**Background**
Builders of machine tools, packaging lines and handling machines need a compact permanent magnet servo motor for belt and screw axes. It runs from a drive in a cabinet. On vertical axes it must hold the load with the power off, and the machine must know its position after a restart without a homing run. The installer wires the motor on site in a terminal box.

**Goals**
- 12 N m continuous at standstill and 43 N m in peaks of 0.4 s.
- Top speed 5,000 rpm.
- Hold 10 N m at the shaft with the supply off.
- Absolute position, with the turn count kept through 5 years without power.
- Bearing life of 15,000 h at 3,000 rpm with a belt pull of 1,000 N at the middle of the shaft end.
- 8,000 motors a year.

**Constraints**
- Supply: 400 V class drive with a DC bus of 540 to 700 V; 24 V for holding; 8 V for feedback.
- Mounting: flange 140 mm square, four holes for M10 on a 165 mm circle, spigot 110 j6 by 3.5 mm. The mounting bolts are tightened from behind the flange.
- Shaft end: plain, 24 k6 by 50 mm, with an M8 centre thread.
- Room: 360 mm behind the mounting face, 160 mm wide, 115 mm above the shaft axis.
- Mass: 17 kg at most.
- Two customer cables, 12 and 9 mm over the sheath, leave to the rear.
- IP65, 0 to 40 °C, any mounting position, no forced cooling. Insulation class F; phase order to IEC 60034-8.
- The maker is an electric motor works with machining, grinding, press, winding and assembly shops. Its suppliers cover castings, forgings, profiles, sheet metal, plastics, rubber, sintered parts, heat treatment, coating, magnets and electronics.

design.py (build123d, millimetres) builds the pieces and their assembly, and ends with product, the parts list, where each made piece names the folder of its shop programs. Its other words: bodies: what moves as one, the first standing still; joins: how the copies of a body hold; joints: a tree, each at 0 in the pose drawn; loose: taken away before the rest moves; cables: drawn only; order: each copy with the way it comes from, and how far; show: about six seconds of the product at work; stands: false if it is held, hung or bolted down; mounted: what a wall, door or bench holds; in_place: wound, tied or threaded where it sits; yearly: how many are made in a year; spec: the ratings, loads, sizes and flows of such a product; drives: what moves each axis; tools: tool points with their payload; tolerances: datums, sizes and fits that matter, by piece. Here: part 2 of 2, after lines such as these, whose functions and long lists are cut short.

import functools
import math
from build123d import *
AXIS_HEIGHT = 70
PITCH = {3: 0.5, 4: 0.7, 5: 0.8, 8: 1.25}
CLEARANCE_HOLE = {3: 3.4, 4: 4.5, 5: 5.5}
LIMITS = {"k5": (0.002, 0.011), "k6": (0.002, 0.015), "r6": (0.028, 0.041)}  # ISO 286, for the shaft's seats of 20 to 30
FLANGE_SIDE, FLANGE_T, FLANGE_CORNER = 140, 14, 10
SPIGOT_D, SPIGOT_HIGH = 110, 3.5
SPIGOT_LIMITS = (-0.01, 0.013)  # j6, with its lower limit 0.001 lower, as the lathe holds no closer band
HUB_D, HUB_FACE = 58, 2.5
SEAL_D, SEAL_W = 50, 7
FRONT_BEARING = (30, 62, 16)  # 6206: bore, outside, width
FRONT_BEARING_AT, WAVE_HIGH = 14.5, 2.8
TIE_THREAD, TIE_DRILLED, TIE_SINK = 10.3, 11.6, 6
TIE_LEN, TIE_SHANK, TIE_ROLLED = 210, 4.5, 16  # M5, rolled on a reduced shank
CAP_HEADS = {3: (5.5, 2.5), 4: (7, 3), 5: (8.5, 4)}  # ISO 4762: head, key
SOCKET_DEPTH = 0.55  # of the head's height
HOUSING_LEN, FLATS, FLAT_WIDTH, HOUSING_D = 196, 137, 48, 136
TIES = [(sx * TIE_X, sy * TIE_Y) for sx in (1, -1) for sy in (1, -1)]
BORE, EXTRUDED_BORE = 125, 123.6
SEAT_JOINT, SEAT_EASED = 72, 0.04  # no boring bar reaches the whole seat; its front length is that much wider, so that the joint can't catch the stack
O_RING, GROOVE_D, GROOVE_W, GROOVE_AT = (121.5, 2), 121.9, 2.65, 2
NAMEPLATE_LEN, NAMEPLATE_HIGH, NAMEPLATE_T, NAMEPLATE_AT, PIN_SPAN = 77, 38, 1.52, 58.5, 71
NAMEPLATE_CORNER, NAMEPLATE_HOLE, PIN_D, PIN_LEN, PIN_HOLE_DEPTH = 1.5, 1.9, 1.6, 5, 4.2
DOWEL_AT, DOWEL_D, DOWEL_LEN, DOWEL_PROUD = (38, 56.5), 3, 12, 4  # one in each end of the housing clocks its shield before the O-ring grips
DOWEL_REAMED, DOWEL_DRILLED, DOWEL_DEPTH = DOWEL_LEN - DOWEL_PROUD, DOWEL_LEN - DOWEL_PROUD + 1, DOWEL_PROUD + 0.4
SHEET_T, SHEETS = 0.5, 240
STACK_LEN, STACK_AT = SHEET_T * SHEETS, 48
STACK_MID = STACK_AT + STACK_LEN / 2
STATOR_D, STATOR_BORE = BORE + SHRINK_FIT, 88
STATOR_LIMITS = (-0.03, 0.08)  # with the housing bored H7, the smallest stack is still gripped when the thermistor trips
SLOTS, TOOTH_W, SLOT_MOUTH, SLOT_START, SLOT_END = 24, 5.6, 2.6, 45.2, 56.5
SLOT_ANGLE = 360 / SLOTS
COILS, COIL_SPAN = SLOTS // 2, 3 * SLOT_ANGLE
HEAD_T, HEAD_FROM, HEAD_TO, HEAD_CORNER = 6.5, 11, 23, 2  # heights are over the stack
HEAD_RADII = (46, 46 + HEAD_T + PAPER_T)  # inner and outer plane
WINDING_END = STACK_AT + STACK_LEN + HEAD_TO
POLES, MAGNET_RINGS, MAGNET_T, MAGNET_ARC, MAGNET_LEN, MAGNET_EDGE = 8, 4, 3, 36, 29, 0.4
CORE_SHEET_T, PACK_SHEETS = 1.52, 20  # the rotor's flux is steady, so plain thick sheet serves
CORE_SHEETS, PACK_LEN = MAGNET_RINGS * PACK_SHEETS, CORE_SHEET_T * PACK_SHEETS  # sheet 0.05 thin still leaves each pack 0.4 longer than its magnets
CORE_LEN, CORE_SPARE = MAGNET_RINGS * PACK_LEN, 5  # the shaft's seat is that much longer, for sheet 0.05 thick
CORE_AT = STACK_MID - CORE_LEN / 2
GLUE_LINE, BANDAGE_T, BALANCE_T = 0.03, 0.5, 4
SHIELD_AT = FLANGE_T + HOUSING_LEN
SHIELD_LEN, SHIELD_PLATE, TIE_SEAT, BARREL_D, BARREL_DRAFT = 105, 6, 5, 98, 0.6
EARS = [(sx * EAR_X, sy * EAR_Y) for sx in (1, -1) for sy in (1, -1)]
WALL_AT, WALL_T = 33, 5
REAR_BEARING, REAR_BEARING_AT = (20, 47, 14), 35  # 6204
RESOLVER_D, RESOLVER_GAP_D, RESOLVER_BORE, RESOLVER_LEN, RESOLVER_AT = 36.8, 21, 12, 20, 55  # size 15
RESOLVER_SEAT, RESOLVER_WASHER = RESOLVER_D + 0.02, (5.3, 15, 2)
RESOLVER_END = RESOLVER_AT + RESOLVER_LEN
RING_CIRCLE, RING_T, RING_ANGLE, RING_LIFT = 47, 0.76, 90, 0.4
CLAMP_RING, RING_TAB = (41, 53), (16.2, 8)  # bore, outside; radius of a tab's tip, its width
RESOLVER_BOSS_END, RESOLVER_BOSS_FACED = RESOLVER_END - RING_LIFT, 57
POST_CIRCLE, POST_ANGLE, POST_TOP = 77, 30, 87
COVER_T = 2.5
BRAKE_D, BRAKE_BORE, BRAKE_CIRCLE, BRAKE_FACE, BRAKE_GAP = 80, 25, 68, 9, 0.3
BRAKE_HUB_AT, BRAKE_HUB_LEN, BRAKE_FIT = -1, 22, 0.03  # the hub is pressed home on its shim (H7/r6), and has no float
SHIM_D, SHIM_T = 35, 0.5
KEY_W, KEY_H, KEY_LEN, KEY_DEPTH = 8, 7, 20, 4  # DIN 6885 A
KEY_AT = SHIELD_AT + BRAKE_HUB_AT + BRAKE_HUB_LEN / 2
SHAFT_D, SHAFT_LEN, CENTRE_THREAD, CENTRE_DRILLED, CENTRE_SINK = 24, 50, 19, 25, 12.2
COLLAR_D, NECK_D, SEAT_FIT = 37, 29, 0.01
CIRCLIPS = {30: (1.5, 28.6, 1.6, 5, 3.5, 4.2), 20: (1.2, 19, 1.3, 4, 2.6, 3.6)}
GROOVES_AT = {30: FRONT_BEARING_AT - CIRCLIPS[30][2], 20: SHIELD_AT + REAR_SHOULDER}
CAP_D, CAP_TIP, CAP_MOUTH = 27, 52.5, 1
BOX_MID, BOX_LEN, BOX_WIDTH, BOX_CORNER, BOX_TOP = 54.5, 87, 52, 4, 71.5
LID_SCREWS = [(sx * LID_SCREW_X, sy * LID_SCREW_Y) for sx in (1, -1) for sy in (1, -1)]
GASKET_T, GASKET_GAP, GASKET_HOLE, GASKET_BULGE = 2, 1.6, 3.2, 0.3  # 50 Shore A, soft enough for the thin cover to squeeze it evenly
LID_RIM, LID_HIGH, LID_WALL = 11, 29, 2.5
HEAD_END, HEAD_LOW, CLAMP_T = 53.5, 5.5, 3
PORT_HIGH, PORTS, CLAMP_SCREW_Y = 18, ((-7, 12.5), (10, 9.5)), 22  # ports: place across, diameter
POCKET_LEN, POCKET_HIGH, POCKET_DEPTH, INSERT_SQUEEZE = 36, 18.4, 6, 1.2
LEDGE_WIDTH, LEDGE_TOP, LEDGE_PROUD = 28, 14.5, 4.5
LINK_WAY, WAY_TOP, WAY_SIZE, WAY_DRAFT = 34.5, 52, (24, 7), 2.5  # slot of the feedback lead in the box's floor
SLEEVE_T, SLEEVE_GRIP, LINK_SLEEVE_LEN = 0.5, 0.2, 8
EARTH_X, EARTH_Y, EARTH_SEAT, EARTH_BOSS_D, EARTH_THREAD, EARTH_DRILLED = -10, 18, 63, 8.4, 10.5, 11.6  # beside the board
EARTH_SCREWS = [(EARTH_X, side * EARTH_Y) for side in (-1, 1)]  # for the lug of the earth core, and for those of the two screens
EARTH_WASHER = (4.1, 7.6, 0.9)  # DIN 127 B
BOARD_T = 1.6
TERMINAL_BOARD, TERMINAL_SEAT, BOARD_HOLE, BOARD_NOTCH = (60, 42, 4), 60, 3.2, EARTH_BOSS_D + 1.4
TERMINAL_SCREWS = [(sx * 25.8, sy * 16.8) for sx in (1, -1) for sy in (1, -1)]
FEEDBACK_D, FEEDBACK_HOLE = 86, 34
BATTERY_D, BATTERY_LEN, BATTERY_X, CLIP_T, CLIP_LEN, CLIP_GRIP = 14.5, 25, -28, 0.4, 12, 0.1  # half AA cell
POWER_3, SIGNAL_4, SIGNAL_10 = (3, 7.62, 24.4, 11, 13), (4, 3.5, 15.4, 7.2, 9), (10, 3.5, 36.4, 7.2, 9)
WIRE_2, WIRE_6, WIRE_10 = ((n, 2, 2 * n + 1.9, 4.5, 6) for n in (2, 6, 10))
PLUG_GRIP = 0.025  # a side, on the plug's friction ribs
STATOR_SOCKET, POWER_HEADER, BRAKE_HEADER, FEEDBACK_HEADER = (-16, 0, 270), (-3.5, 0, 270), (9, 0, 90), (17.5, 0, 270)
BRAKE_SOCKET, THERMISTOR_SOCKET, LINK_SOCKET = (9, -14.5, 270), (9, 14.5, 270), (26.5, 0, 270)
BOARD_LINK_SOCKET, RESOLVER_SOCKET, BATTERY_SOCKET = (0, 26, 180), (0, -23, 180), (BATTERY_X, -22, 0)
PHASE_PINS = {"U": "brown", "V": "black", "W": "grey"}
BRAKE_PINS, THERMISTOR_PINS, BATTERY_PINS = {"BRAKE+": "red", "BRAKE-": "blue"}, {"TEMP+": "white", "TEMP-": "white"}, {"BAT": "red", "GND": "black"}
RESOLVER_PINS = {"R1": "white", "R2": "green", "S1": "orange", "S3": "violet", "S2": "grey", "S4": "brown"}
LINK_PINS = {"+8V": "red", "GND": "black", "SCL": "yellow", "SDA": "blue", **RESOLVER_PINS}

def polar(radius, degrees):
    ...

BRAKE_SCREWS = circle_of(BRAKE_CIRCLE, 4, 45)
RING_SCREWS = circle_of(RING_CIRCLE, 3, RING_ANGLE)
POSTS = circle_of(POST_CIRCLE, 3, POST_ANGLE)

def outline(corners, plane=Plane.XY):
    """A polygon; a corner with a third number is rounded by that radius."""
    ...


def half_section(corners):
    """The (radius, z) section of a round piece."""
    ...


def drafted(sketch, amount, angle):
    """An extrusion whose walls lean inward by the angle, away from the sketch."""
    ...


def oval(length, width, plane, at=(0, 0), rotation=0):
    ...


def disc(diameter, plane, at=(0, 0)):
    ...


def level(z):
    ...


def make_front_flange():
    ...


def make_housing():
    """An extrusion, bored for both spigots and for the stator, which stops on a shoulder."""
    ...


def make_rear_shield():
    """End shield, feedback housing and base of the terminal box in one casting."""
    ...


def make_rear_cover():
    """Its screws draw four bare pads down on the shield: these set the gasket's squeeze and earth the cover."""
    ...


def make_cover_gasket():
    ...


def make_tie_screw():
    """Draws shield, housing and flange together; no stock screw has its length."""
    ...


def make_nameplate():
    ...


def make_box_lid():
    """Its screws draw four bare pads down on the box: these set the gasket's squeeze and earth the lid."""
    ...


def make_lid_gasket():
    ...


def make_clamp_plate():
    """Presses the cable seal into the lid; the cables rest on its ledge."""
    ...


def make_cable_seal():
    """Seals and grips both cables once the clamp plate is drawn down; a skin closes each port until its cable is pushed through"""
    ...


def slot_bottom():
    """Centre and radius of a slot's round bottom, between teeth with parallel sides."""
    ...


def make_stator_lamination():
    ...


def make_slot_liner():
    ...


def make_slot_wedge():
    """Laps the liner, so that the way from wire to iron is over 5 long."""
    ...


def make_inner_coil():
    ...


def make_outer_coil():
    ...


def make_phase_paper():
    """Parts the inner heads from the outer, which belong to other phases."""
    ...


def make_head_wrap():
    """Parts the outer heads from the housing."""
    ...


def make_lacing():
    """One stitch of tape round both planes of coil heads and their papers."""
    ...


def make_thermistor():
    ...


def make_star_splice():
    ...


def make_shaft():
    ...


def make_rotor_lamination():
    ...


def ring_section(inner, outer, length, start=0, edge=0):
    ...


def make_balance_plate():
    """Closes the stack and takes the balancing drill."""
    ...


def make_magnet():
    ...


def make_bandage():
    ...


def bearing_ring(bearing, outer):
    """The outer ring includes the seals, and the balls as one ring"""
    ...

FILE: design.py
def make_front_inner_ring():
    return bearing_ring(FRONT_BEARING, False)


def make_front_outer_ring():
    return bearing_ring(FRONT_BEARING, True)


def make_rear_inner_ring():
    return bearing_ring(REAR_BEARING, False)


def make_rear_outer_ring():
    return bearing_ring(REAR_BEARING, True)


def make_wave_spring():
    inner, outer, thick = 52.3, 61.6, 0.7
    wave = (WAVE_HIGH - thick) / 2
    rims = [Edge.make_spline([(*polar(d / 2, a), wave + wave * math.cos(math.radians(3 * a))) for a in range(0, 360, 10)], periodic=True) for d in (inner, outer)]
    with BuildPart() as spring:
        extrude(Face.make_surface_from_curves(*rims), amount=thick, dir=(0, 0, 1))
    return spring.part


def circlip(size):
    thick, groove, _, lug, back, gap = CIRCLIPS[size]
    inner, across = groove / 2, gap / 2 + 2
    with BuildPart() as ring:
        with BuildSketch():
            with Locations((0, 0.2 * back)):
                Circle(inner + 0.8 * back)
            with Locations((-across, -0.6 * inner), (across, -0.6 * inner)):
                Rectangle(4, inner + lug, align=(Align.CENTER, Align.MAX))
            Circle(inner + lug, mode=Mode.INTERSECT)
            Circle(inner, mode=Mode.SUBTRACT)
            Rectangle(gap, inner + 2 * lug, align=(Align.CENTER, Align.MAX), mode=Mode.SUBTRACT)
            down = math.sqrt((inner + lug - 2) ** 2 - across**2)
            with Locations((-across, -down), (across, -down)):
                Circle(1, mode=Mode.SUBTRACT)
        extrude(amount=thick)
    return ring.part


def make_front_circlip():
    return circlip(FRONT_BEARING[0])


def make_rear_circlip():
    return circlip(REAR_BEARING[0])


def make_shaft_seal():
    """DIN 3760 form A; the open side with the garter spring is at +z."""
    r, h, w = FRONT_BEARING[0] / 2, (SEAL_D - FRONT_BEARING[0]) / 2, SEAL_W
    case = [(0.93, 0), (1, 0.1), (1, 0.9), (0.93, 1), (0.8, 1), (0.76, 0.95), (0.76, 0.28)]
    lip = [(0.3, 0.28), (0.25, 0.42), (0.3, 0.56), (0.3, 0.76), (0.36, 0.8), (0.36, 0.88), (0.3, 0.95), (0.23, 0.95), (0, 0.72), (0.205, 0.28), (0.22, 0)]
    with BuildPart() as seal:
        revolve(half_section([(r + a * h, b * w) for a, b in case] + [(r + a * w, b * w) for a, b in lip]), Axis.Z)
        with Locations((0, 0, 0.66 * w)):
            Torus(r + 0.34 * w, 0.07 * w)
    return seal.part


def make_housing_o_ring():
    bore, cord = O_RING
    with BuildPart() as ring:
        Torus((bore + cord) / 2, cord / 2)
    return ring.part


def make_key():
    with BuildPart() as key:
        extrude(oval(KEY_LEN, KEY_W, Plane.XY), KEY_H)
        chamfer(key.edges().group_by(Axis.Z)[0] + key.edges().group_by(Axis.Z)[-1], 0.3)
    return key.part


def make_brake_shim():
    with BuildPart() as shim:
        revolve(ring_section(BRAKE_BORE + 0.06, SHIM_D, SHIM_T), Axis.Z)
    return shim.part


def brake_coil_section():
    return ring_section(52, 62, 14, BRAKE_FACE + 1.5)


def make_brake_body():
    """Its spigot centres it in the bearing's seat and shuts the outer ring in against its shoulder."""
    r, spigot = BRAKE_D / 2, REAR_BEARING[1] / 2 - 0.02
    with BuildPart() as body:
        revolve(half_section([(21, BRAKE_FACE), (r - 0.5, BRAKE_FACE), (r, BRAKE_FACE + 0.5), (r, WALL_AT - 0.5), (r - 0.5, WALL_AT), (spigot, WALL_AT),
                              (spigot, REAR_BEARING_AT - 0.4), (spigot - 0.4, REAR_BEARING_AT), (20, REAR_BEARING_AT), (20, WALL_AT - 4), (21, WALL_AT - 5)]), Axis.Z)
        revolve(ring_section(52, 62, 15.5, BRAKE_FACE), Axis.Z, mode=Mode.SUBTRACT)
        with Locations(*[(x, y, WALL_AT) for x, y in BRAKE_SCREWS]):
            Hole(2, 8.5)
    return body.part


def make_brake_coil():
    with BuildPart() as winding:
        revolve(brake_coil_section(), Axis.Z)
    return winding.part


def make_brake_hub():
    """Hub, flat spring and armature as one, drawn released; without its 24 V the brake is shut"""
    r, front, end, face = BRAKE_BORE / 2, BRAKE_HUB_AT, BRAKE_HUB_AT + BRAKE_HUB_LEN, BRAKE_FACE - BRAKE_GAP
    with BuildPart() as hub:
        revolve(half_section([(r + 0.5, front), (32, front), (32, front + 4), (19, front + 4), (19, end - 0.5), (18.5, end), (r, end), (r, front + 0.5)]), Axis.Z)
        revolve(ring_section(52, 62, face - 4.5 - front - 4, front + 4), Axis.Z)
        revolve(ring_section(44, BRAKE_D, 4.5, face - 4.5), Axis.Z)
        with Locations((0, r, front)):
            Box(KEY_W, 2 * (KEY_H - KEY_DEPTH + 0.3), BRAKE_HUB_LEN, align=(Align.CENTER, Align.CENTER, Align.MIN), mode=Mode.SUBTRACT)
    return hub.part


def make_resolver_stator():
    with BuildPart() as stator:
        revolve(ring_section(RESOLVER_GAP_D, RESOLVER_D, RESOLVER_LEN, edge=0.3), Axis.Z)
        for z in (0, RESOLVER_LEN - 1):
            revolve(ring_section(RESOLVER_GAP_D - 1, RESOLVER_D - 5, 1, z), Axis.Z, mode=Mode.SUBTRACT)
    return stator.part


def make_resolver_rotor():
    with BuildPart() as rotor:
        revolve(ring_section(RESOLVER_BORE, RESOLVER_GAP_D - 0.6, RESOLVER_LEN, edge=0.3), Axis.Z)
        revolve(ring_section(RESOLVER_GAP_D - 3, RESOLVER_GAP_D, 2, 8), Axis.Z, mode=Mode.SUBTRACT)  # between rotary transformer and poles
    return rotor.part


def clamp_ring_opening():
    """A tab stands inward midway between each two screws."""
    tip, wide = RING_TAB
    with BuildSketch() as shape:
        Circle(CLAMP_RING[0] / 2)
        with PolarLocations(tip, len(RING_SCREWS), RING_ANGLE + 180):
            Rectangle(CLAMP_RING[0] / 2, wide, align=(Align.MIN, Align.CENTER), mode=Mode.SUBTRACT)
        fillet([v for v in shape.vertices() if abs(v.Y) > 1e-6], 1.2)
    return shape.sketch


def make_clamp_ring():
    """A flat spring, screwed down solid; the resolver's stator lifts its tabs by 0.4, which hold it at electrical zero with 110 N"""
    with BuildPart() as ring:
        with BuildSketch():
            Circle(CLAMP_RING[1] / 2)
            add(clamp_ring_opening(), mode=Mode.SUBTRACT)
            with Locations(*RING_SCREWS):
                Circle(CLEARANCE_HOLE[3] / 2, mode=Mode.SUBTRACT)
        extrude(amount=RING_T)
    return ring.part


def make_resolver_washer():
    with BuildPart() as washer:
        revolve(ring_section(*RESOLVER_WASHER), Axis.Z)
    return washer.part


def make_link_sleeve():
    """A round sleeve, pushed into its oval way."""
    outer = [size + SLEEVE_GRIP for size in WAY_SIZE]
    with BuildPart() as sleeve:
        add(drafted(oval(*outer, Plane.XY), LINK_SLEEVE_LEN, WAY_DRAFT))
        add(drafted(oval(*[size - 2 * SLEEVE_T for size in outer], Plane.XY), LINK_SLEEVE_LEN, WAY_DRAFT), mode=Mode.SUBTRACT)
    return sleeve.part


def make_shaft_cap():
    r = CAP_D / 2
    with BuildPart() as cap:
        revolve(half_section([(0, -CAP_TIP), (r, -CAP_TIP, 5), (r, -CAP_MOUTH), (SHAFT_D / 2, -CAP_MOUTH), (SHAFT_D / 2, -SHAFT_LEN), (0, -SHAFT_LEN)]), Axis.Z)
        with Locations((0, 0, 0.8 - CAP_TIP)):
            Sphere(1.6, arc_size2=0)
    return cap.part


def make_grooved_pin():
    with BuildPart() as pin:
        with BuildSketch(Plane.XZ):
            with BuildLine():
                TangentArc((0, 1), (1.4, 0), tangent=(1, 0))
                Polyline((1.4, 0), (PIN_D / 2, 0), (PIN_D / 2, 0.5 - PIN_LEN), (PIN_D / 2 - 0.2, -PIN_LEN), (0, -PIN_LEN), (0, 1))
            make_face()
        revolve(axis=Axis.Z)
    return pin.part


def make_dowel():
    """ISO 2338."""
    with BuildPart() as dowel:
        extrude(disc(DOWEL_D, Plane.XY), DOWEL_LEN)
        chamfer(dowel.edges().filter_by(GeomType.CIRCLE), 0.3)
    return dowel.part


def screw(size, length, head_d, head_h, key, crown):
    with BuildPart() as part:
        r, tip = size / 2, 0.12 * size
        revolve(half_section([(0, -length), (r - tip, -length), (r, tip - length), (r, 0), (head_d / 2, 0), (head_d / 2, head_h, crown), (0, head_h)]), Axis.Z)
        with BuildSketch(level(head_h)):
            RegularPolygon(key / 2, 6, major_radius=False)
        extrude(amount=-SOCKET_DEPTH * head_h, mode=Mode.SUBTRACT)
    return part.part


def cap_screw(size, length):
    """ISO 4762."""
    head, key = CAP_HEADS[size]
    return screw(size, length, head, size, key, size / 10)


def button_screw(size, length):
    """ISO 7380."""
    return screw(size, length, 1.9 * size, 0.55 * size, {3: 2, 4: 2.5}[size], 0.45 * size)


def make_resolver_screw():
    return cap_screw(5, 12)


def make_brake_screw():
    return cap_screw(4, 12)


def make_lid_screw():
    return cap_screw(3, 20)


def make_small_screw():
    return cap_screw(3, 8)


def make_ring_screw():
    return cap_screw(3, 6)


def make_cover_screw():
    return button_screw(3, 10)


def make_earth_screw():
    return button_screw(4, 10)


def make_earth_washer():
    """Drawn pressed flat."""
    with BuildPart() as washer:
        revolve(ring_section(*EARTH_WASHER), Axis.Z, 354)
    return washer.part


# ---------------------------------------------------------------- boards and connectors


def terminal_outline():
    """Notched round both earth bosses."""
    with BuildSketch() as shape:
        RectangleRounded(*TERMINAL_BOARD)
        for x, y in EARTH_SCREWS:
            add(oval(2 * BOARD_NOTCH, BOARD_NOTCH, Plane.XY, (x, y + math.copysign(BOARD_NOTCH / 2, y)), 90), mode=Mode.SUBTRACT)
    return shape.sketch


def make_terminal_board():
    with BuildPart() as board:
        with BuildSketch():
            add(terminal_outline())
            with Locations(*TERMINAL_SCREWS):
                Circle(BOARD_HOLE / 2, mode=Mode.SUBTRACT)
        extrude(amount=BOARD_T)
    return board.part


def make_feedback_board():
    with BuildPart() as board:
        with BuildSketch():
            Circle(FEEDBACK_D / 2)
            Circle(FEEDBACK_HOLE / 2, mode=Mode.SUBTRACT)
            with Locations(*POSTS):
                Circle(BOARD_HOLE / 2, mode=Mode.SUBTRACT)
        extrude(amount=BOARD_T)
    return board.part


def poles_of(connector):
    count, pitch = connector[:2]
    return [(k - (count - 1) / 2) * pitch for k in range(count)]


def pins_of(connector, place):
    """Where the pins of a socket lie on its board, from pin 1 on."""
    x, y, way = place
    return [(x + dx, y + dy) for dx, dy in (polar(along, way) for along in poles_of(connector))]


def socket_mouth(connector, z, grip=0):
    """The keyed opening of a socket: one corner is cut off."""
    _, _, length, depth, _ = connector
    x, y = depth / 2 - 0.7 + grip, length / 2 - 0.7
    return outline([(-x, -y), (x, -y), (x, y - 0.3 * x), (0.7 * x, y), (-x, y)], level(z))


def socket(connector):
    """Stands on the board, with its pins counting up along Y."""
    _, pitch, length, depth, high = connector
    with BuildPart() as part:
        Box(depth, length, high, align=(Align.CENTER, Align.CENTER, Align.MIN))
        extrude(socket_mouth(connector, high / 4), high, mode=Mode.SUBTRACT)
        with BuildSketch(level(high / 4)):
            with Locations(*[(0, y) for y in poles_of(connector)]):
                Rectangle(pitch / 4, pitch / 4)
        extrude(amount=high / 2)
    return part.part


def plug_top(connector):
    return 1.5 * connector[4]


def plug(connector):
    """Built where it sits in its socket."""
    _, pitch, length, depth, high = connector
    with BuildPart() as part:
        extrude(socket_mouth(connector, high / 4, PLUG_GRIP), 0.75 * high)
        with Locations((0, 0, high)):
            Box(depth, length, plug_top(connector) - high, align=(Align.CENTER, Align.CENTER, Align.MIN))
        with BuildSketch(level(high / 4)):
            with Locations(*[(0, y) for y in poles_of(connector)]):
                Rectangle(pitch / 4, pitch / 4)
        extrude(amount=high / 2 + 0.3, mode=Mode.SUBTRACT)
    return part.part


def make_power_header():
    return socket(POWER_3)


def make_stator_plug():
    return plug(POWER_3)


def make_brake_header():
    return socket(SIGNAL_4)


def make_feedback_header():
    return socket(SIGNAL_10)


def make_two_pole_socket():
    return socket(WIRE_2)


def make_two_pole_plug():
    return plug(WIRE_2)


def make_resolver_socket():
    return socket(WIRE_6)


def make_resolver_plug():
    return plug(WIRE_6)


def make_link_socket():
    return socket(WIRE_10)


def make_link_plug():
    return plug(WIRE_10)


def make_battery():
    with BuildPart() as cell:
        Cylinder(BATTERY_D / 2, BATTERY_LEN)
        fillet(cell.edges().filter_by(GeomType.CIRCLE), 0.8)
    return cell.part


def make_battery_clip():
    r = BATTERY_D / 2
    with BuildPart() as clip:
        with BuildSketch():
            Circle(r + CLIP_T)
            with Locations((0, -r - CLIP_T)):
                Rectangle(8, 1.6, align=(Align.CENTER, Align.MIN))
            Circle(r - CLIP_GRIP, mode=Mode.SUBTRACT)
            with Locations((0, 0.45 * r)):
                Rectangle(3 * r, r, align=(Align.CENTER, Align.MIN), mode=Mode.SUBTRACT)
        extrude(amount=CLIP_LEN / 2, both=True)
    return clip.part


# ---------------------------------------------------------------- places


def on_axis(z, angle=0):
    """A station along the motor's axis, measured from the mounting face."""
    return Location(Plane(origin=(z, 0, AXIS_HEIGHT), x_dir=(0, 1, 0), z_dir=(1, 0, 0))) * Rot(0, 0, angle)


def in_shield(z, at=(0, 0)):
    return on_axis(SHIELD_AT + z) * Pos(*at)


def in_box(height, at=(0, 0)):
    return Pos(SHIELD_AT + BOX_MID + at[0], at[1], AXIS_HEIGHT + height)


def on_head(x, across=0, high=0):
    return in_shield(BOX_MID + x, (across, BOX_TOP + high))


def on_terminal_board(at):
    return in_box(TERMINAL_SEAT + BOARD_T, at)


def on_feedback_board(at):
    return in_shield(POST_TOP + BOARD_T, at)


def seated(on_board, place):
    """A socket on its board, or the plug in it."""
    return on_board(place[:2]) * Rot(0, 0, place[2] - 90)


def on_nameplate(along, proud):
    return Pos(NAMEPLATE_AT + along, -FLATS / 2 - proud, AXIS_HEIGHT) * Rot(90, 0, 0)


def pack_angle(pack):
    """Each pack of rotor sheets stands a quarter of a slot pitch further round, in place of a skewed stator."""
    return (pack - (MAGNET_RINGS - 1) / 2) * SLOT_ANGLE / MAGNET_RINGS


SLOT_ANGLES = [(k + 0.5) * SLOT_ANGLE for k in range(SLOTS)]
COIL_ANGLES = [k * 360 / COILS for k in range(COILS)]
HEAD_MIDS = [r + HEAD_T / 2 for r in HEAD_RADII]
THERMISTOR_ANGLE = 68
BATTERY_AXIS = on_feedback_board((BATTERY_X, 0)) * Pos(0, 0, BATTERY_D / 2 + CLIP_T) * Rot(90, 0, 0)
BOARD_LINK = seated(on_feedback_board, BOARD_LINK_SOCKET) * Pos(0, 0, WIRE_10[3] / 2) * Rot(0, 90, 0)  # side entry, mouth upward
LINK_PLACES = [seated(on_terminal_board, LINK_SOCKET), BOARD_LINK]
TWO_POLE_PLACES = [seated(on_terminal_board, BRAKE_SOCKET), seated(on_terminal_board, THERMISTOR_SOCKET), seated(on_feedback_board, BATTERY_SOCKET)]

if __name__ == "__main__":
    stator_sheet, rotor_sheet, liner, wedge, lacing = make_stator_lamination(), make_rotor_lamination(), make_slot_liner(), make_slot_wedge(), make_lacing()
    inner_coil, outer_coil, magnet, balance_plate = make_inner_coil(), make_outer_coil(), make_magnet(), make_balance_plate()
    tie_screw, brake_screw, lid_screw, small_screw, cover_screw = make_tie_screw(), make_brake_screw(), make_lid_screw(), make_small_screw(), make_cover_screw()
    pin, dowel, ring_screw, housing_ring, power_header = make_grooved_pin(), make_dowel(), make_ring_screw(), make_housing_o_ring(), make_power_header()
    phase_paper, head_wrap, earth_washer, earth_screw = make_phase_paper(), make_head_wrap(), make_earth_washer(), make_earth_screw()
    small_socket, small_plug, link_socket, link_plug = make_two_pole_socket(), make_two_pole_plug(), make_link_socket(), make_link_plug()
    head_middle = (STACK_LEN + HEAD_FROM + HEAD_TO) / 2
    assembly = Compound(children=[
        on_axis(0) * make_front_flange(),  # Front flange-1
        on_axis(FLANGE_T) * make_housing(),  # Housing-1
        in_shield(0) * make_rear_shield(),  # Rear shield-1
        in_shield(SHIELD_LEN + GASKET_GAP) * make_rear_cover(),  # Rear cover-1
        on_axis(FLANGE_T + GROOVE_AT + GROOVE_W / 2) * housing_ring,  # Housing O-ring-1
        in_shield(-GROOVE_AT - GROOVE_W / 2) * housing_ring,  # Housing O-ring-2
        in_shield(SHIELD_LEN - (GASKET_T - GASKET_GAP) / 2) * make_cover_gasket(),  # Cover gasket-1
        *[in_shield(TIE_SEAT, at) * tie_screw for at in TIES],  # Tie screw
        *[on_axis(z) * Pos(*DOWEL_AT) * dowel for z in (FLANGE_T - DOWEL_PROUD, SHIELD_AT - DOWEL_REAMED)],  # Dowel
        *[in_shield(SHIELD_LEN + GASKET_GAP + COVER_T, at) * cover_screw for at in EARS],  # Cover screw
        on_nameplate(0, 0) * make_nameplate(),  # Nameplate-1
        *[on_nameplate(side * PIN_SPAN / 2, NAMEPLATE_T) * pin for side in (-1, 1)],  # Grooved pin
        *[on_axis(STACK_AT + k * SHEET_T) * stator_sheet for k in range(SHEETS)],  # Stator lamination
        *[on_axis(STACK_MID, a) * Pos(slot_bottom()[0], 0) * liner for a in SLOT_ANGLES],  # Slot liner
        *[on_axis(STACK_MID, a) * wedge for a in SLOT_ANGLES],  # Slot wedge
        *[on_axis(STACK_MID, a) * inner_coil for a in COIL_ANGLES[::2]],  # Inner coil
        *[on_axis(STACK_MID, a) * outer_coil for a in COIL_ANGLES[1::2]],  # Outer coil
        *[on_axis(STACK_MID + end * head_middle) * phase_paper for end in (-1, 1)],  # Phase paper
        *[on_axis(STACK_MID + end * head_middle) * head_wrap for end in (-1, 1)],  # Head wrap
        *[on_axis(STACK_MID + end * head_middle, a + SLOT_ANGLE) * lacing for end in (-1, 1) for a in COIL_ANGLES],  # Lacing
        on_axis(WINDING_END, THERMISTOR_ANGLE) * Pos(HEAD_MIDS[1], 0) * make_thermistor(),  # Thermistor-1
        on_axis(WINDING_END) * Pos(HEAD_MIDS[0], 0) * make_star_splice(),  # Star splice-1
        on_axis(0) * make_shaft(),  # Shaft-1
        *[on_axis(z) * balance_plate for z in (CORE_AT - BALANCE_T, CORE_AT + CORE_LEN)],  # Balance plate
        *[on_axis(CORE_AT + k * CORE_SHEET_T, pack_angle(k // PACK_SHEETS)) * rotor_sheet for k in range(CORE_SHEETS)],  # Rotor lamination
        *[on_axis(CORE_AT + (k + 0.5) * PACK_LEN, pack_angle(k) + p * 360 / POLES - MAGNET_ARC / 2) * magnet for k in range(MAGNET_RINGS) for p in range(POLES)],  # Magnet
        on_axis(CORE_AT - BALANCE_T / 2) * make_bandage(),  # Bandage-1
        on_axis(FRONT_BEARING_AT) * make_front_inner_ring(),  # Front inner ring-1
        on_axis(FRONT_BEARING_AT) * make_front_outer_ring(),  # Front outer ring-1
        on_axis(FRONT_BEARING_AT - WAVE_HIGH) * make_wave_spring(),  # Wave spring-1
        on_axis(FRONT_BEARING_AT - CIRCLIPS[30][0]) * make_front_circlip(),  # Front circlip-1
        on_axis(HUB_FACE + SEAL_W) * Rot(180, 0, 0) * make_shaft_seal(),  # Shaft seal-1
        on_axis(0) * make_shaft_cap(),  # Shaft cap-1
        Pos(KEY_AT, 0, AXIS_HEIGHT + BRAKE_BORE / 2 - KEY_DEPTH) * make_key(),  # Key-1
        in_shield(BRAKE_HUB_AT - SHIM_T) * make_brake_shim(),  # Brake shim-1
        in_shield(0) * make_brake_hub(),  # Brake hub-1
        in_shield(0) * make_brake_body(),  # Brake body-1
        in_shield(0) * make_brake_coil(),  # Brake coil-1
        *[in_shield(WALL_AT + WALL_T, at) * brake_screw for at in BRAKE_SCREWS],  # Brake screw
        in_shield(REAR_BEARING_AT) * make_rear_inner_ring(),  # Rear inner ring-1
        in_shield(REAR_BEARING_AT) * make_rear_outer_ring(),  # Rear outer ring-1
        on_axis(GROOVES_AT[20]) * make_rear_circlip(),  # Rear circlip-1
        in_shield(RESOLVER_AT) * make_resolver_stator(),  # Resolver stator-1
        in_shield(RESOLVER_AT) * make_resolver_rotor(),  # Resolver rotor-1
        in_shield(RESOLVER_END) * make_resolver_washer(),  # Resolver washer-1
        in_shield(RESOLVER_END + RESOLVER_WASHER[2]) * make_resolver_screw(),  # Resolver screw-1
        in_shield(RESOLVER_BOSS_END) * make_clamp_ring(),  # Clamp ring-1
        *[in_shield(RESOLVER_BOSS_END + RING_T, at) * ring_screw for at in RING_SCREWS],  # Ring screw
        in_shield(POST_TOP) * make_feedback_board(),  # Feedback board-1
        *[on_feedback_board(at) * small_screw for at in POSTS],  # Board screw
        BATTERY_AXIS * make_battery_clip(),  # Battery clip-1
        BATTERY_AXIS * make_battery(),  # Battery-1
        seated(on_feedback_board, RESOLVER_SOCKET) * make_resolver_socket(),  # Resolver socket-1
        seated(on_feedback_board, RESOLVER_SOCKET) * make_resolver_plug(),  # Resolver plug-1
        *[in_box(EARTH_SEAT, at) * earth_washer for at in EARTH_SCREWS],  # Earth washer
        *[in_box(EARTH_SEAT + EARTH_WASHER[2], at) * earth_screw for at in EARTH_SCREWS],  # Earth screw
        in_box(WAY_TOP, (LINK_WAY, 0)) * Rot(180, 0, 90) * make_link_sleeve(),  # Link sleeve-1
        in_box(TERMINAL_SEAT) * make_terminal_board(),  # Terminal board-1
        *[on_terminal_board(at) * small_screw for at in TERMINAL_SCREWS],  # Board screw
        *[seated(on_terminal_board, at) * power_header for at in (STATOR_SOCKET, POWER_HEADER)],  # Power header
        seated(on_terminal_board, STATOR_SOCKET) * make_stator_plug(),  # Stator plug-1
        seated(on_terminal_board, BRAKE_HEADER) * make_brake_header(),  # Brake header-1
        seated(on_terminal_board, FEEDBACK_HEADER) * make_feedback_header(),  # Feedback header-1
        *[place * small_socket for place in TWO_POLE_PLACES],  # Two-pole socket
        *[place * small_plug for place in TWO_POLE_PLACES],  # Two-pole plug
        *[place * link_socket for place in LINK_PLACES],  # Link socket
        *[place * link_plug for place in LINK_PLACES],  # Link plug
        in_box(BOX_TOP - (GASKET_T - GASKET_GAP) / 2) * make_lid_gasket(),  # Lid gasket-1
        in_box(BOX_TOP) * make_box_lid(),  # Box lid-1
        *[in_box(BOX_TOP + LID_RIM, at) * lid_screw for at in LID_SCREWS],  # Lid screw
        on_head(HEAD_END - POCKET_DEPTH, 0, PORT_HIGH) * make_cable_seal(),  # Cable seal-1
        on_head(HEAD_END) * make_clamp_plate(),  # Clamp plate-1
        *[on_head(HEAD_END + CLAMP_T, side * CLAMP_SCREW_Y, PORT_HIGH) * small_screw for side in (-1, 1)],  # Clamp screw
    ])

# ---------------------------------------------------------------- leads

REARWARD, FORWARD, UP, DOWN = [1, 0, 0], [-1, 0, 0], [0, 0, 1], [0, 0, -1]
PLUG_LEVEL = TERMINAL_SEAT + BOARD_T + plug_top(POWER_3)
SMALL_PLUG_LEVEL = TERMINAL_SEAT + BOARD_T + plug_top(WIRE_2)
RISER_X, LEAD_HIGH = -33, 52.5  # where the heavy leads rise in front of the terminal board, and their height in the window
BRAKE_OUTLET, SIDE_RUN = (-34.5, -9.5), 13  # where the brake's leads leave it, and where light leads pass between power plugs and earth screws
SLEEVED_D, SLEEVING = 2.6, "#d9c9a0 plastic"  # each link between coils runs in a glass and silicone sleeve of 4 kV, and is tied down under the resin


def box_point(x, y, height):
    return [SHIELD_AT + BOX_MID + x, y, AXIS_HEIGHT + height]


def shield_point(x, y, z):
    return [SHIELD_AT + z, x, AXIS_HEIGHT + y]


def head_point(radius, angle, high):
    """A point behind the rear coil heads."""
    return shield_point(*polar(radius, angle), WINDING_END + high - SHIELD_AT)


def round_head(angle):
    return [0, *polar(1, angle + 90)]


def lead(d, finish, *stops):
    return {"d": d, "finish": finish, "through": [["frame", *stop] for stop in stops]}


def colour(pins, pin):
    return f"{list(pins.values())[pin]} plastic"


def past_power_plugs(place, pin):
    """From the front of the box, one lead above the other, into a two-pole plug."""
    (x, y), side = pins_of(WIRE_2, place)[pin], math.copysign(1, place[1])
    high = SMALL_PLUG_LEVEL + 5 + 1.4 * pin
    return [(box_point(RISER_X - 1 - 1.4 * pin, side * 11, high - 9), UP), (box_point(-25, side * SIDE_RUN, high), REARWARD),
            (box_point(x - 7, side * SIDE_RUN, high), REARWARD), (box_point(x, y, SMALL_PLUG_LEVEL), DOWN)]


def phase_lead(pin):
    """U, V and W follow each other clockwise, seen from the shaft end (IEC 60034-8)."""
    (x, to), y, angle, radius = pins_of(POWER_3, STATOR_SOCKET)[pin], 4 * (1 - pin), 90 + 8 * (pin - 1), HEAD_MIDS[pin % 2]
    return lead(2.4, colour(PHASE_PINS, pin), (head_point(radius, angle, 0), REARWARD), (head_point(radius, angle, 13), REARWARD),
                (box_point(RISER_X - 8.5, y, LEAD_HIGH), REARWARD), (box_point(RISER_X, y, LEAD_HIGH + 8.5), UP), (box_point(RISER_X, to, PLUG_LEVEL), UP),
                (box_point((RISER_X + x) / 2, to, PLUG_LEVEL + (x - RISER_X) / 2), REARWARD), (box_point(x, to, PLUG_LEVEL), DOWN))


def coil_link(k):
    """From coil k to the next coil of its phase, a quarter turn on; each phase runs at its own height."""
    start, end, high, run = 30 * k + 8, 30 * k + 82, 8 + (SLEEVED_D + 0.1) * (k % 3), sum(HEAD_MIDS) / 2
    return lead(SLEEVED_D, SLEEVING, (head_point(HEAD_MIDS[k % 2], start, 0), REARWARD), *[(head_point(run, a, high), round_head(a)) for a in (start + 12, start + 37, end - 12)],
                (head_point(HEAD_MIDS[(k + 1) % 2], end, 0), FORWARD))


def star_link(k):
    """From the last coil of a phase into the splice."""
    start, end, radius = (22 * k or 21), 3.5 * k, HEAD_MIDS[k % 2]
    way = math.copysign(1, end - start)
    return lead(SLEEVED_D, SLEEVING, (head_point(radius, start, 0), REARWARD),
                (head_point((radius + HEAD_MIDS[0]) / 2, (start + end) / 2, 11.5), [way * v for v in round_head((start + end) / 2)]), (head_point(HEAD_MIDS[0], end, 3.5), FORWARD))


def thermistor_lead(pin):
    angle, y = THERMISTOR_ANGLE + 1.4 * pin, 9.2 - 1.2 * pin
    return lead(1, colour(THERMISTOR_PINS, pin), (head_point(HEAD_MIDS[1], angle, 2.4), REARWARD), (shield_point(y, LEAD_HIGH, -2), REARWARD),
                (box_point(-41.5, y, LEAD_HIGH), REARWARD), *past_power_plugs(THERMISTOR_SOCKET, pin))


def brake_lead(pin):
    """Red, the coil's plus, goes to pin 1; the other way round the brake would stay shut."""
    x, y = BRAKE_OUTLET[0] - 1.4 * pin, BRAKE_OUTLET[1]
    return lead(1.2, colour(BRAKE_PINS, pin), (box_point(x, y, math.sqrt(BRAKE_D**2 / 4 - y**2)), UP), *past_power_plugs(BRAKE_SOCKET, pin))

def link_lead(pin):
    """From a pin of the terminal board to the same pin of the feedback board."""
    (x, y), (across, high) = pins_of(WIRE_10, LINK_SOCKET)[pin], pins_of(WIRE_10, BOARD_LINK_SOCKET)[pin]
    return lead(1, colour(LINK_PINS, pin), (box_point(x, y, SMALL_PLUG_LEVEL), UP), (box_point((x + LINK_WAY) / 2, y, SMALL_PLUG_LEVEL + (LINK_WAY - x) / 2), REARWARD),
                (box_point(LINK_WAY, y, SMALL_PLUG_LEVEL), DOWN), (box_point(LINK_WAY, y, WAY_TOP + 2.5), DOWN),
                (shield_point(across, high + plug_top(WIRE_10), POST_TOP + BOARD_T + WIRE_10[3] / 2), DOWN))


def resolver_lead(pin):
    (x, to), y, top = pins_of(WIRE_6, RESOLVER_SOCKET)[pin], -13.2, POST_TOP + BOARD_T + plug_top(WIRE_6)
    return lead(1, colour(RESOLVER_PINS, pin), (shield_point(0.6 * x, y, RESOLVER_END - 1), REARWARD), (shield_point(x, y, top), REARWARD),
                (shield_point(x, (y + to) / 2, top + (y - to) / 2), DOWN), (shield_point(x, to, top), FORWARD))


def battery_lead(pin):
    (x, to), top = pins_of(WIRE_2, BATTERY_SOCKET)[pin], POST_TOP + BOARD_T + plug_top(WIRE_2)
    return lead(1, colour(BATTERY_PINS, pin), (shield_point(x, -BATTERY_LEN / 2, top + 4), DOWN), (shield_point(x, to + 4, top + 4), DOWN), (shield_point(x, to, top), FORWARD))


# ---------------------------------------------------------------- product


def copies(piece, count, first=1):
    return [f"{piece}-{k}" for k in range(first, first + count)]


def put(names, way, travel):
    return {"put": [names] if isinstance(names, str) else names, "from": way, "travel": travel}


def made(folder, material, finish, **more):
    return {"folder": folder, "material": material, "finish": finish, **more}


def bought(name, material, finish, grams, **more):
    return {"bought": name, "material": material, "finish": finish, "grams": grams, **more}


def limited(diameter, z, limits, drawn_over=0):
    """The limits of a round face that is drawn that much over its nominal size."""
    return {"at": [(diameter + drawn_over) / 2, 0, z], "size": [round(limit - drawn_over, 3) for limit in limits]}


def coil_in(slot):
    """The coil that has a side in this slot."""
    k = (slot + 2 if slot % 2 == 0 else slot - 1) // 2 % COILS
    return coil_name(k)


def coil_name(k):
    return f"{('Inner', 'Outer')[k % 2]} coil-{k // 2 + 1}"


BLACK = "#1b1d21 paint"
WIRE = "enamelled copper wire 0.85 mm, grade 2, class 200, three in hand, 18 turns"
PAPER = "aramid insulating paper tape 16 x 0.25, class F, two turns"
BEARING_6206, BEARING_6204 = "ball bearing 6206-2RZ C3, 30 x 62 x 16", "ball bearing 6204-2RZ C3, 20 x 47 x 14"
BRAKE = "permanent magnet holding brake 11 N m, 24 V 0.7 A, 80 x 36, bore 25"
RESOLVER = "frameless resolver size 15, two poles, 7 V 10 kHz, bore 12"
STATOR_SHEETS, ROTOR_SHEETS = copies("Stator lamination", SHEETS), copies("Rotor lamination", CORE_SHEETS)
LINERS, WEDGES, LACINGS = copies("Slot liner", SLOTS), copies("Slot wedge", SLOTS), copies("Lacing", 2 * COILS)
MAGNETS = copies("Magnet", POLES * MAGNET_RINGS)
TERMINAL_SOCKETS = [*copies("Power header", 2), "Brake header-1", "Feedback header-1", *copies("Two-pole socket", 2), "Link socket-1"]
FEEDBACK_SOCKETS = ["Two-pole socket-3", "Link socket-2", "Resolver socket-1", "Battery clip-1"]
PLUGS = [("Stator plug-1", "Power header-1"), ("Resolver plug-1", "Resolver socket-1"),
         *zip(copies("Two-pole plug", 3), copies("Two-pole socket", 3)), *zip(copies("Link plug", 2), copies("Link socket", 2))]

product = {
    "name": "Permanent magnet servo motor, 140 mm flange, 12 N m, with brake and resolver",
    "yearly": 8000,
    "pieces": {
        "Front flange": made("front_flange", "aluminium A380", "aluminium", threads=[
            {"male": False, "d": 5, "pitch": PITCH[5], "from": [x, y, FLANGE_T], "to": [x, y, FLANGE_T - TIE_THREAD]} for x, y in TIES]),
        "Tie screw": made("tie_screw", "bolt steel 23MnB4", "blackened steel", threads=[{"male": True, "d": 5, "pitch": PITCH[5], "from": [0, 0, TIE_ROLLED - TIE_LEN], "to": [0, 0, -TIE_LEN]}]),
        "Housing": made("housing", "aluminium 6063-T6", BLACK),
        "Rear shield": made("rear_shield", "aluminium A380", BLACK),
        "Rear cover": made("rear_cover", "aluminium A380", BLACK),
        "Box lid": made("box_lid", "aluminium A380", BLACK),
        "Clamp plate": made("clamp_plate", "aluminium A380", BLACK),
        "Cable seal": made("cable_seal", "rubber NBR", "black rubber"),
        "Lid gasket": made("lid_gasket", "rubber NBR", "black rubber"),
        "Cover gasket": made("cover_gasket", "rubber NBR", "black rubber"),
        "Nameplate": made("nameplate", "aluminium 5052-H32", "#4a4f57 paint"),
        "Stator lamination": made("stator_lamination", "electrical steel M400-50A", "steel"),
        "Slot liner": made("slot_liner", "PET", "#efe6c8 plastic", flexible=True),
        "Slot wedge": made("slot_wedge", "PET", "#efe6c8 plastic", flexible=True),
        "Shaft": made("shaft", "steel C45", "bright steel"),
        "Rotor lamination": made("rotor_lamination", "steel DC01", "steel"),
        "Balance plate": made("balance_plate", "aluminium 6061-T6", "aluminium"),
        "Clamp ring": made("clamp_ring", "spring steel", "blackened spring steel", flexible=True),
        "Terminal board": made("terminal_board", "FR4", "green"),
        "Feedback board": made("feedback_board", "FR4", "green"),
        "Inner coil": bought(WIRE, "copper", "copper", 100),
        "Outer coil": bought(WIRE, "copper", "copper", 104),
        "Phase paper": bought(PAPER, "aramid paper", "#efe6c8 plastic", 2.6),
        "Head wrap": bought(PAPER, "aramid paper", "#efe6c8 plastic", 2.9),
        "Lacing": bought("polyester lacing tape 2 x 0.4", "polyester cord", "white plastic", 0.05),
        "Thermistor": bought("winding thermistor 155 C, sleeved, two leads", "ceramic", "white plastic", 0.3),
        "Star splice": bought("insulated crimp splice for magnet wire, 6 mm2", "copper", "#efe6c8 plastic", 1),
        "Magnet": bought("arc magnet NdFeB N33UH, R43 x R40 x 29, 36 degrees, nickel plated", "neodymium", "nickel", 17),
        "Bandage": bought("glass fibre banding tape with epoxy, 0.25 x 10, two layers", "glass fibre tape", "#c9b56a plastic", 32),
        "Front inner ring": bought(BEARING_6206, "bearing steel 100Cr6", "bright steel", 60),
        "Front outer ring": bought(BEARING_6206, "bearing steel 100Cr6", "bright steel", 140),
        "Rear inner ring": bought(BEARING_6204, "bearing steel 100Cr6", "bright steel", 32),
        "Rear outer ring": bought(BEARING_6204, "bearing steel 100Cr6", "bright steel", 76),
        "Wave spring": bought("wave spring washer for bearing 6206, 61.6 x 52.3 x 0.7, free height 4.6, 120 N at 2.8", "spring steel", "bright steel", 4.6),
        "Front circlip": bought("shaft circlip DIN 471 30 x 1.5, groove 28.6 x 1.6", "spring steel", "blackened spring steel", 3.2),
        "Rear circlip": bought("shaft circlip DIN 471 20 x 1.2, groove 19 x 1.3", "spring steel", "blackened spring steel", 1.3),
        "Shaft seal": bought("rotary shaft seal 30 x 50 x 7, type A, fkm", "rubber FKM", "#3f2a24 rubber", 19),
        "Housing O-ring": {"bought": "ORING 121.5x2"},
        "Dowel": {"bought": "ISO2338 3x12"},
        "Key": bought("parallel key DIN6885 A 8 x 7 x 20, steel C45", "steel C45", "bright steel", 8),
        "Brake shim": bought("shim ring 25 x 35 x 0.5, steel, DIN 988", "steel strip, cold rolled", "steel", 1.85),
        "Brake body": bought(BRAKE, "mild steel S235", "zinc steel", 520, threads=[
            {"male": False, "d": 4, "pitch": PITCH[4], "from": [x, y, WALL_AT], "to": [x, y, WALL_AT - 8.5]} for x, y in BRAKE_SCREWS]),
        "Brake coil": bought(BRAKE, "copper", "copper", 70),
        "Brake hub": bought(BRAKE, "mild steel S235", "blackened steel", 260),
        "Resolver stator": bought(RESOLVER, "laminated steel and copper", "steel", 75),
        "Resolver rotor": bought(RESOLVER, "laminated steel and copper", "copper", 25),
        "Resolver washer": bought("heavy washer DIN 7349 M5, 15 x 2, zinc steel", "mild steel", "zinc steel", 2.4),
        "Shaft cap": bought("vinyl end cap 24 x 50, red", "soft PVC", "#d8141e plastic", 8, flexible=True),
        "Grooved pin": bought("grooved pin 1.6 x 5, round head, steel, ISO 8746", "mild steel", "brass", 0.1),
        # These screws, but for the earth screws, have a locking patch on the thread (DIN 267-28), which their names leave out
        "Resolver screw": {"bought": "ISO4762 M5x12"},
        "Brake screw": {"bought": "ISO4762 M4x12"},
        "Lid screw": {"bought": "ISO4762 M3x20", "finish": "blackened steel"},
        "Clamp screw": {"bought": "ISO4762 M3x8", "finish": "blackened steel"},
        "Ring screw": {"bought": "ISO4762 M3x6"},
        "Board screw": {"bought": "ISO4762 M3x8"},
        "Cover screw": {"bought": "ISO7380 M3x10", "finish": "blackened steel"},
        "Earth screw": {"bought": "ISO7380 M4x10", "finish": "zinc steel"},
        "Earth washer": bought("spring lock washer M4, DIN 127 B, 4.1 x 7.6 x 0.9", "zinc steel", "zinc steel", 0.19),
        "Link sleeve": bought("silicone sleeve 17 x 0.5, cut to 8", "silicone", "black rubber", 0.25),
        "Battery": bought("lithium cell ER14250S, high temperature type for 125 C, 3.6 V 0.9 Ah, primary, with two leads", "steel", "#6a3fa0 plastic", 10),
        "Battery clip": bought("solder-in spring clip for a 14.5 mm cell", "spring steel", "nickel", 1.4, flexible=True),
        "Power header": bought("keyed board header, 3 poles, 7.62 mm, 630 V 41 A", "PA6 V0", "green plastic", 5.3),
        "Stator plug": bought("keyed plug, 3 poles, 7.62 mm, 630 V 41 A", "PA6 V0", "green plastic", 9),
        "Brake header": bought("keyed board header, 4 poles, 3.5 mm, 160 V 8 A", "PA6 V0", "green plastic", 1.2),
        "Feedback header": bought("keyed board header, 10 poles, 3.5 mm, 160 V 8 A", "PA6 V0", "green plastic", 2.8),
        "Two-pole socket": bought("keyed board socket PH, 2 poles, 2 mm, 100 V 2 A", "PA6 V0", "white plastic", 0.2),
        "Two-pole plug": bought("keyed crimp plug PH, 2 poles, 2 mm, 100 V 2 A", "PA6 V0", "white plastic", 0.2),
        "Resolver socket": bought("keyed board socket PH, 6 poles, 2 mm, 100 V 2 A", "PA6 V0", "white plastic", 0.4),
        "Resolver plug": bought("keyed crimp plug PH, 6 poles, 2 mm, 100 V 2 A", "PA6 V0", "white plastic", 0.5),
        "Link socket": bought("keyed board socket PH, 10 poles, 2 mm, 100 V 2 A", "PA6 V0", "white plastic", 0.7),
        "Link plug": bought("keyed crimp plug PH, 10 poles, 2 mm, 100 V 2 A", "PA6 V0", "white plastic", 0.8),
    },
    "bodies": {
        "frame": ["Housing-1"],
        "rotor": ["Shaft-1", *copies("Balance plate", 2), *ROTOR_SHEETS, *MAGNETS, "Bandage-1", "Front inner ring-1", "Front circlip-1", "Key-1", "Brake hub-1", "Brake shim-1",
                  "Rear inner ring-1", "Rear circlip-1", "Resolver rotor-1", "Resolver washer-1", "Resolver screw-1"],
        "cap": ["Shaft cap-1"],
    },
    "joins": [
        *[[*pair, "glue"] for pair in zip(STATOR_SHEETS, STATOR_SHEETS[1:])],
        *[[sheet, "Housing-1", "press"] for sheet in STATOR_SHEETS],
        *[[LINERS[k], STATOR_SHEETS[SHEETS // 2], "glue"] for k in range(SLOTS)],
        *[[piece[k], coil_in(k), "glue"] for piece in (LINERS, WEDGES) for k in range(SLOTS)],
        *[[paper, coil_name(k), "glue"] for k, piece in enumerate(("Phase paper", "Head wrap")) for paper in copies(piece, 2)],
        *[[stitch, coil_name((k + k % 2) % COILS), "tie"] for k, stitch in enumerate(LACINGS)],
        ["Thermistor-1", coil_name(3), "glue"],  # laced in under the resin, like the splice
        ["Star splice-1", coil_name(0), "glue"],
        *[[piece, "Shaft-1", "press"] for piece in (*ROTOR_SHEETS, *copies("Balance plate", 2), "Front inner ring-1", "Brake hub-1", "Rear inner ring-1")],
        *[[magnet, ROTOR_SHEETS[k // POLES * PACK_SHEETS + PACK_SHEETS // 2], "glue"] for k, magnet in enumerate(MAGNETS)],
        *[["Bandage-1", piece, "glue"] for piece in (*MAGNETS, *copies("Balance plate", 2))],
        *[[f"{place} circlip-1", "Shaft-1", "snap"] for place in ("Front", "Rear")],  # spread with pliers
        ["Brake coil-1", "Brake body-1", "glue"],  # potted
        *[[tie, "Front flange-1", "glue"] for tie in copies("Tie screw", 4)],  # thread locker; 4.5 N m on each, so that the joint faces hold 160 N m when cold
        ["Shaft seal-1", "Front flange-1", "press"],
        ["Link sleeve-1", "Rear shield-1", "press"],
        *[[pin, "Housing-1", "press"] for pin in (*copies("Grooved pin", 2), *copies("Dowel", 2))],
        ["Lid gasket-1", "Box lid-1", "glue"],  # its upper face is self-adhesive, so that it stays on the lid in any mounting position
        *[[socket_copy, "Terminal board-1", "solder"] for socket_copy in TERMINAL_SOCKETS],
        *[[socket_copy, "Feedback board-1", "solder"] for socket_copy in FEEDBACK_SOCKETS],
        *[[*pair, "press"] for pair in PLUGS],  # held by their detents, and pulled by hand
        ["Battery-1", "Battery clip-1", "clamp"],
    ],
    "joints": [
        {"name": "shaft", "type": "hinge", "on": "frame", "moves": "rotor", "at": [FRONT_BEARING_AT + FRONT_BEARING[2] / 2, 0, AXIS_HEIGHT], "axis": [1, 0, 0]},
        {"name": "cap", "type": "slide", "on": "rotor", "moves": "cap", "at": [-SHAFT_LEN / 2, 0, AXIS_HEIGHT], "axis": [-1, 0, 0], "range": [0, 70], "loose": True},
    ],
    # Direct drive: 72 turns a phase x 2.33 mWb (fundamental; 2.15 with magnets at 100 C) x 0.96 skew = 0.16 Wb (0.149); the yoke carries 1.7 T (1.6)
    # 1.5 x 4 pole pairs x 0.16 Wb gives 12 N m at 12.5 A (13.4); 43 N m takes 50 A when hot, of the 59 A that the winding may have; the brake holds 11 N m
    # 116 V between lines for each 1000 rpm: 5000 rpm takes 580 V and the 700 V bus; a 540 V bus gives 12 N m to 4000 rpm
    "drives": [{"joint": "shaft", "by": ["Inner coil-1", "Magnet-1"], "rated": 12, "peak": 43, "speed": 30000, "brake": True}],
    "tools": [{"on": "Shaft-1", "at": [-SHAFT_LEN / 2, 0, AXIS_HEIGHT], "payload_kg": 100}],
    # Supplies, all from the drive in its cabinet, which fuses them, switches the brake and removes the torque on a stop:
    #   U, V, W: 540 to 700 V bus, 13 A at standstill (9 A rms), 59 A for 0.4 s (42 A rms; the tracks gain 20 K); power header, board, stator plug, three phase leads, twelve coils, star splice
    #   earth: the cable's earth core ends in a ring lug under Earth screw-1, straight on the shield; bare joint faces and pads carry it to housing, flange, lid and cover
    #   screens: both end in ring lugs under Earth screw-2
    #   brake: 24 V 0.7 A; brake header, board, two-pole plug, two leads to the brake's coil
    #   thermistor: the drive's input; brake header, board, two-pole plug, two leads to the rear coil heads
    #   feedback: 8 V 12 mA, data pair and resolver's three pairs; feedback header, board, ten link leads, feedback board, six leads to the resolver
    #   turn counter: 3.6 V 10 uA from the battery, by two leads, a 1k resistor and a blocking diode, when the 8 V is off
    # The drive's two cables, 12 and 9 across, are threaded through clamp plate and seal before their screw-terminal plugs and lugs go on; these then pass the lid
    "cables": [
        *[phase_lead(pin) for pin in range(POWER_3[0])], *[coil_link(k) for k in range(2, 11)], *[star_link(k) for k in (-1, 0, 1)],
        *[make(pin) for make in (thermistor_lead, brake_lead, battery_lead) for pin in range(2)],
        *[link_lead(pin) for pin in range(WIRE_10[0])], *[resolver_lead(pin) for pin in range(WIRE_6[0])],
    ],
    "order": [
        {"put": ["Housing-1"]},
        {"group": "stator", "steps": [
            {"put": STATOR_SHEETS[:1]}, *[put(sheet, REARWARD, 5) for sheet in STATOR_SHEETS[1:]],
            put(LINERS, REARWARD, 130),
            put(WEDGES, REARWARD, 130),  # each enters with its coil, in the same stroke of the inserting machine
            {"put": copies("Outer coil", COILS // 2), "in_place": "wound"},  # wound on formers and drawn in through the slot mouths
            {"put": copies("Phase paper", 2), "in_place": "wound"},
            {"put": copies("Inner coil", COILS // 2), "in_place": "wound"},
            {"put": copies("Head wrap", 2), "in_place": "wound"},
            {"put": LACINGS, "in_place": "tied"},
            put(["Thermistor-1", "Star splice-1"], REARWARD, 10)]},
        put("@stator", REARWARD, 195),  # into the housing at 180 C, with 0.2 of play; the leads point up, and the resolver is set to the winding later
        put("Dowel-1", FORWARD, 12),
        put("Dowel-2", REARWARD, 12),
        put("Nameplate-1", [0, -1, 0], 10),
        put(copies("Grooved pin", 2), [0, -1, 0], 10),
        {"group": "rotor", "steps": [
            {"put": ["Shaft-1"]},
            *[put(piece, REARWARD, 245) for piece in ("Balance plate-1", *ROTOR_SHEETS, "Balance plate-2")],  # pressed on pack by pack, each clocked by pins in its windows
            *[put(magnet, [0, *polar(1, k * 360 / POLES + pack_angle(k // POLES))], 15) for k, magnet in enumerate(MAGNETS)],  # not yet magnetised
            {"put": ["Bandage-1"], "in_place": "wound"},  # then cured and turned to size; the rotor is balanced and magnetised
            put(["Front inner ring-1", "Front outer ring-1"], FORWARD, 85),
            put("Front circlip-1", FORWARD, 70),
            put("Brake shim-1", REARWARD, 80),
            put("Key-1", UP, 15),
            put("Brake hub-1", REARWARD, 80),
            {"group": "shield", "steps": [
                {"put": ["Rear shield-1"]},
                put("Housing O-ring-2", FORWARD, 10),
                put("Link sleeve-1", UP, 30),
                put(["Rear inner ring-1", "Rear outer ring-1"], FORWARD, 60),
                put(["Brake body-1", "Brake coil-1"], FORWARD, 45),  # its leads and plug lie in the window
                put(copies("Brake screw", 4), REARWARD, 80)]},
            put("@shield", REARWARD, 90),  # pressed on by a tube on the inner ring, through the resolver's seat; the armature's stroke then shows the gap
            put("Rear circlip-1", REARWARD, 60)]},
        put("@rotor", REARWARD, 265),  # the plugs of stator and thermistor go through the window 40 before it is home
        {"group": "flange", "steps": [{"put": ["Front flange-1"]}, put("Housing O-ring-1", REARWARD, 20), put("Wave spring-1", REARWARD, 25)]},
        put("@flange", FORWARD, 85),
        put(copies("Tie screw", 4), REARWARD, 215),
        put("Shaft seal-1", FORWARD, 65),
        put(["Resolver stator-1", "Resolver rotor-1"], REARWARD, 55),
        put("Resolver washer-1", REARWARD, 35),
        put("Resolver screw-1", REARWARD, 45),
        put("Clamp ring-1", REARWARD, 35),
        put(copies("Ring screw", 3), REARWARD, 40),
        {"group": "feedback", "steps": [{"put": ["Feedback board-1"]}, put(FEEDBACK_SOCKETS, REARWARD, 15), put("Battery-1", UP, 50)]},
        put("@feedback", REARWARD, 25),
        put(copies("Board screw", 3), REARWARD, 30),
        put(["Resolver plug-1", "Two-pole plug-3"], REARWARD, 20),
        {"put": ["Link plug-2"], "path": [[0, 0, 5], [20, 0, 0]]},
        put("Cover gasket-1", REARWARD, 10),
        put("Rear cover-1", REARWARD, 10),
        put(copies("Cover screw", 4), REARWARD, 14),
        {"group": "terminals", "steps": [{"put": ["Terminal board-1"]}, put(TERMINAL_SOCKETS, UP, 15)]},
        put("@terminals", UP, 20),
        put(copies("Board screw", 4, 4), UP, 25),
        put(["Stator plug-1", *copies("Two-pole plug", 2), "Link plug-1"], UP, 20),
        put(copies("Earth washer", 2), UP, 25),
        put(copies("Earth screw", 2), UP, 30),
        {"group": "lid", "steps": [{"put": ["Box lid-1"]}, put("Lid gasket-1", DOWN, 10)]},
        put("@lid", UP, 25),
        put(copies("Lid screw", 4), UP, 40),
        put("Cable seal-1", REARWARD, 12),
        put("Clamp plate-1", REARWARD, 10),
        put(copies("Clamp screw", 2), REARWARD, 15),
        put("Shaft cap-1", FORWARD, 55),
    ],
    "show": [{"move": {"cap": 70}, "seconds": 1}, {"move": {"shaft": 90}, "seconds": 0.7}, {"move": {"shaft": 1080}, "seconds": 2, "steady": True},
             {"move": {"shaft": 720}, "seconds": 1}, {"move": {"shaft": 0}, "seconds": 1.3}],
    "tolerances": {
        "Front flange": {"features": [limited(SPIGOT_D, -SPIGOT_HIGH / 2, SPIGOT_LIMITS)]},
        "Shaft": {"features": [
            limited(SHAFT_D, -SHAFT_LEN / 2, LIMITS["k6"], SEAT_FIT),
            limited(FRONT_BEARING[0], FRONT_BEARING_AT + FRONT_BEARING[2] / 2, LIMITS["k5"], SEAT_FIT),
            limited(BRAKE_BORE, KEY_AT, LIMITS["r6"], BRAKE_FIT),
            limited(REAR_BEARING[0], SHIELD_AT + REAR_BEARING_AT + REAR_BEARING[2] / 2, LIMITS["k5"], SEAT_FIT)]},
        "Housing": {"features": [{"at": [BORE / 2, 0, STACK_MID - FLANGE_T], "size": "H7"}, {"at": [(BORE + SEAT_EASED) / 2, 0, (STACK_AT - FLANGE_T + SEAT_JOINT) / 2], "size": "H7"}]},
        "Stator lamination": {"features": [limited(STATOR_D, SHEET_T / 2, STATOR_LIMITS)]},
    },
    "stands": False,
    "mounted": ["Front flange-1"],
    "spec": {"size": [CAP_TIP + SHIELD_AT + BOX_MID + HEAD_END + CLAMP_T + LEDGE_PROUD, FLANGE_SIDE, AXIS_HEIGHT + BOX_TOP + LID_HIGH], "grams": 14700, "volts": 400, "ip": 65,  # mass estimated
             "mates": [["Front flange-1", "PCD 165"], ["Shaft-1", "M8"]],
             "loads": [{"on": "Shaft-1", "newtons": 1000, "way": DOWN, "at": [-SHAFT_LEN / 2, 0, AXIS_HEIGHT]}, {"joint": "shaft", "newton_metres": 43}]},
}
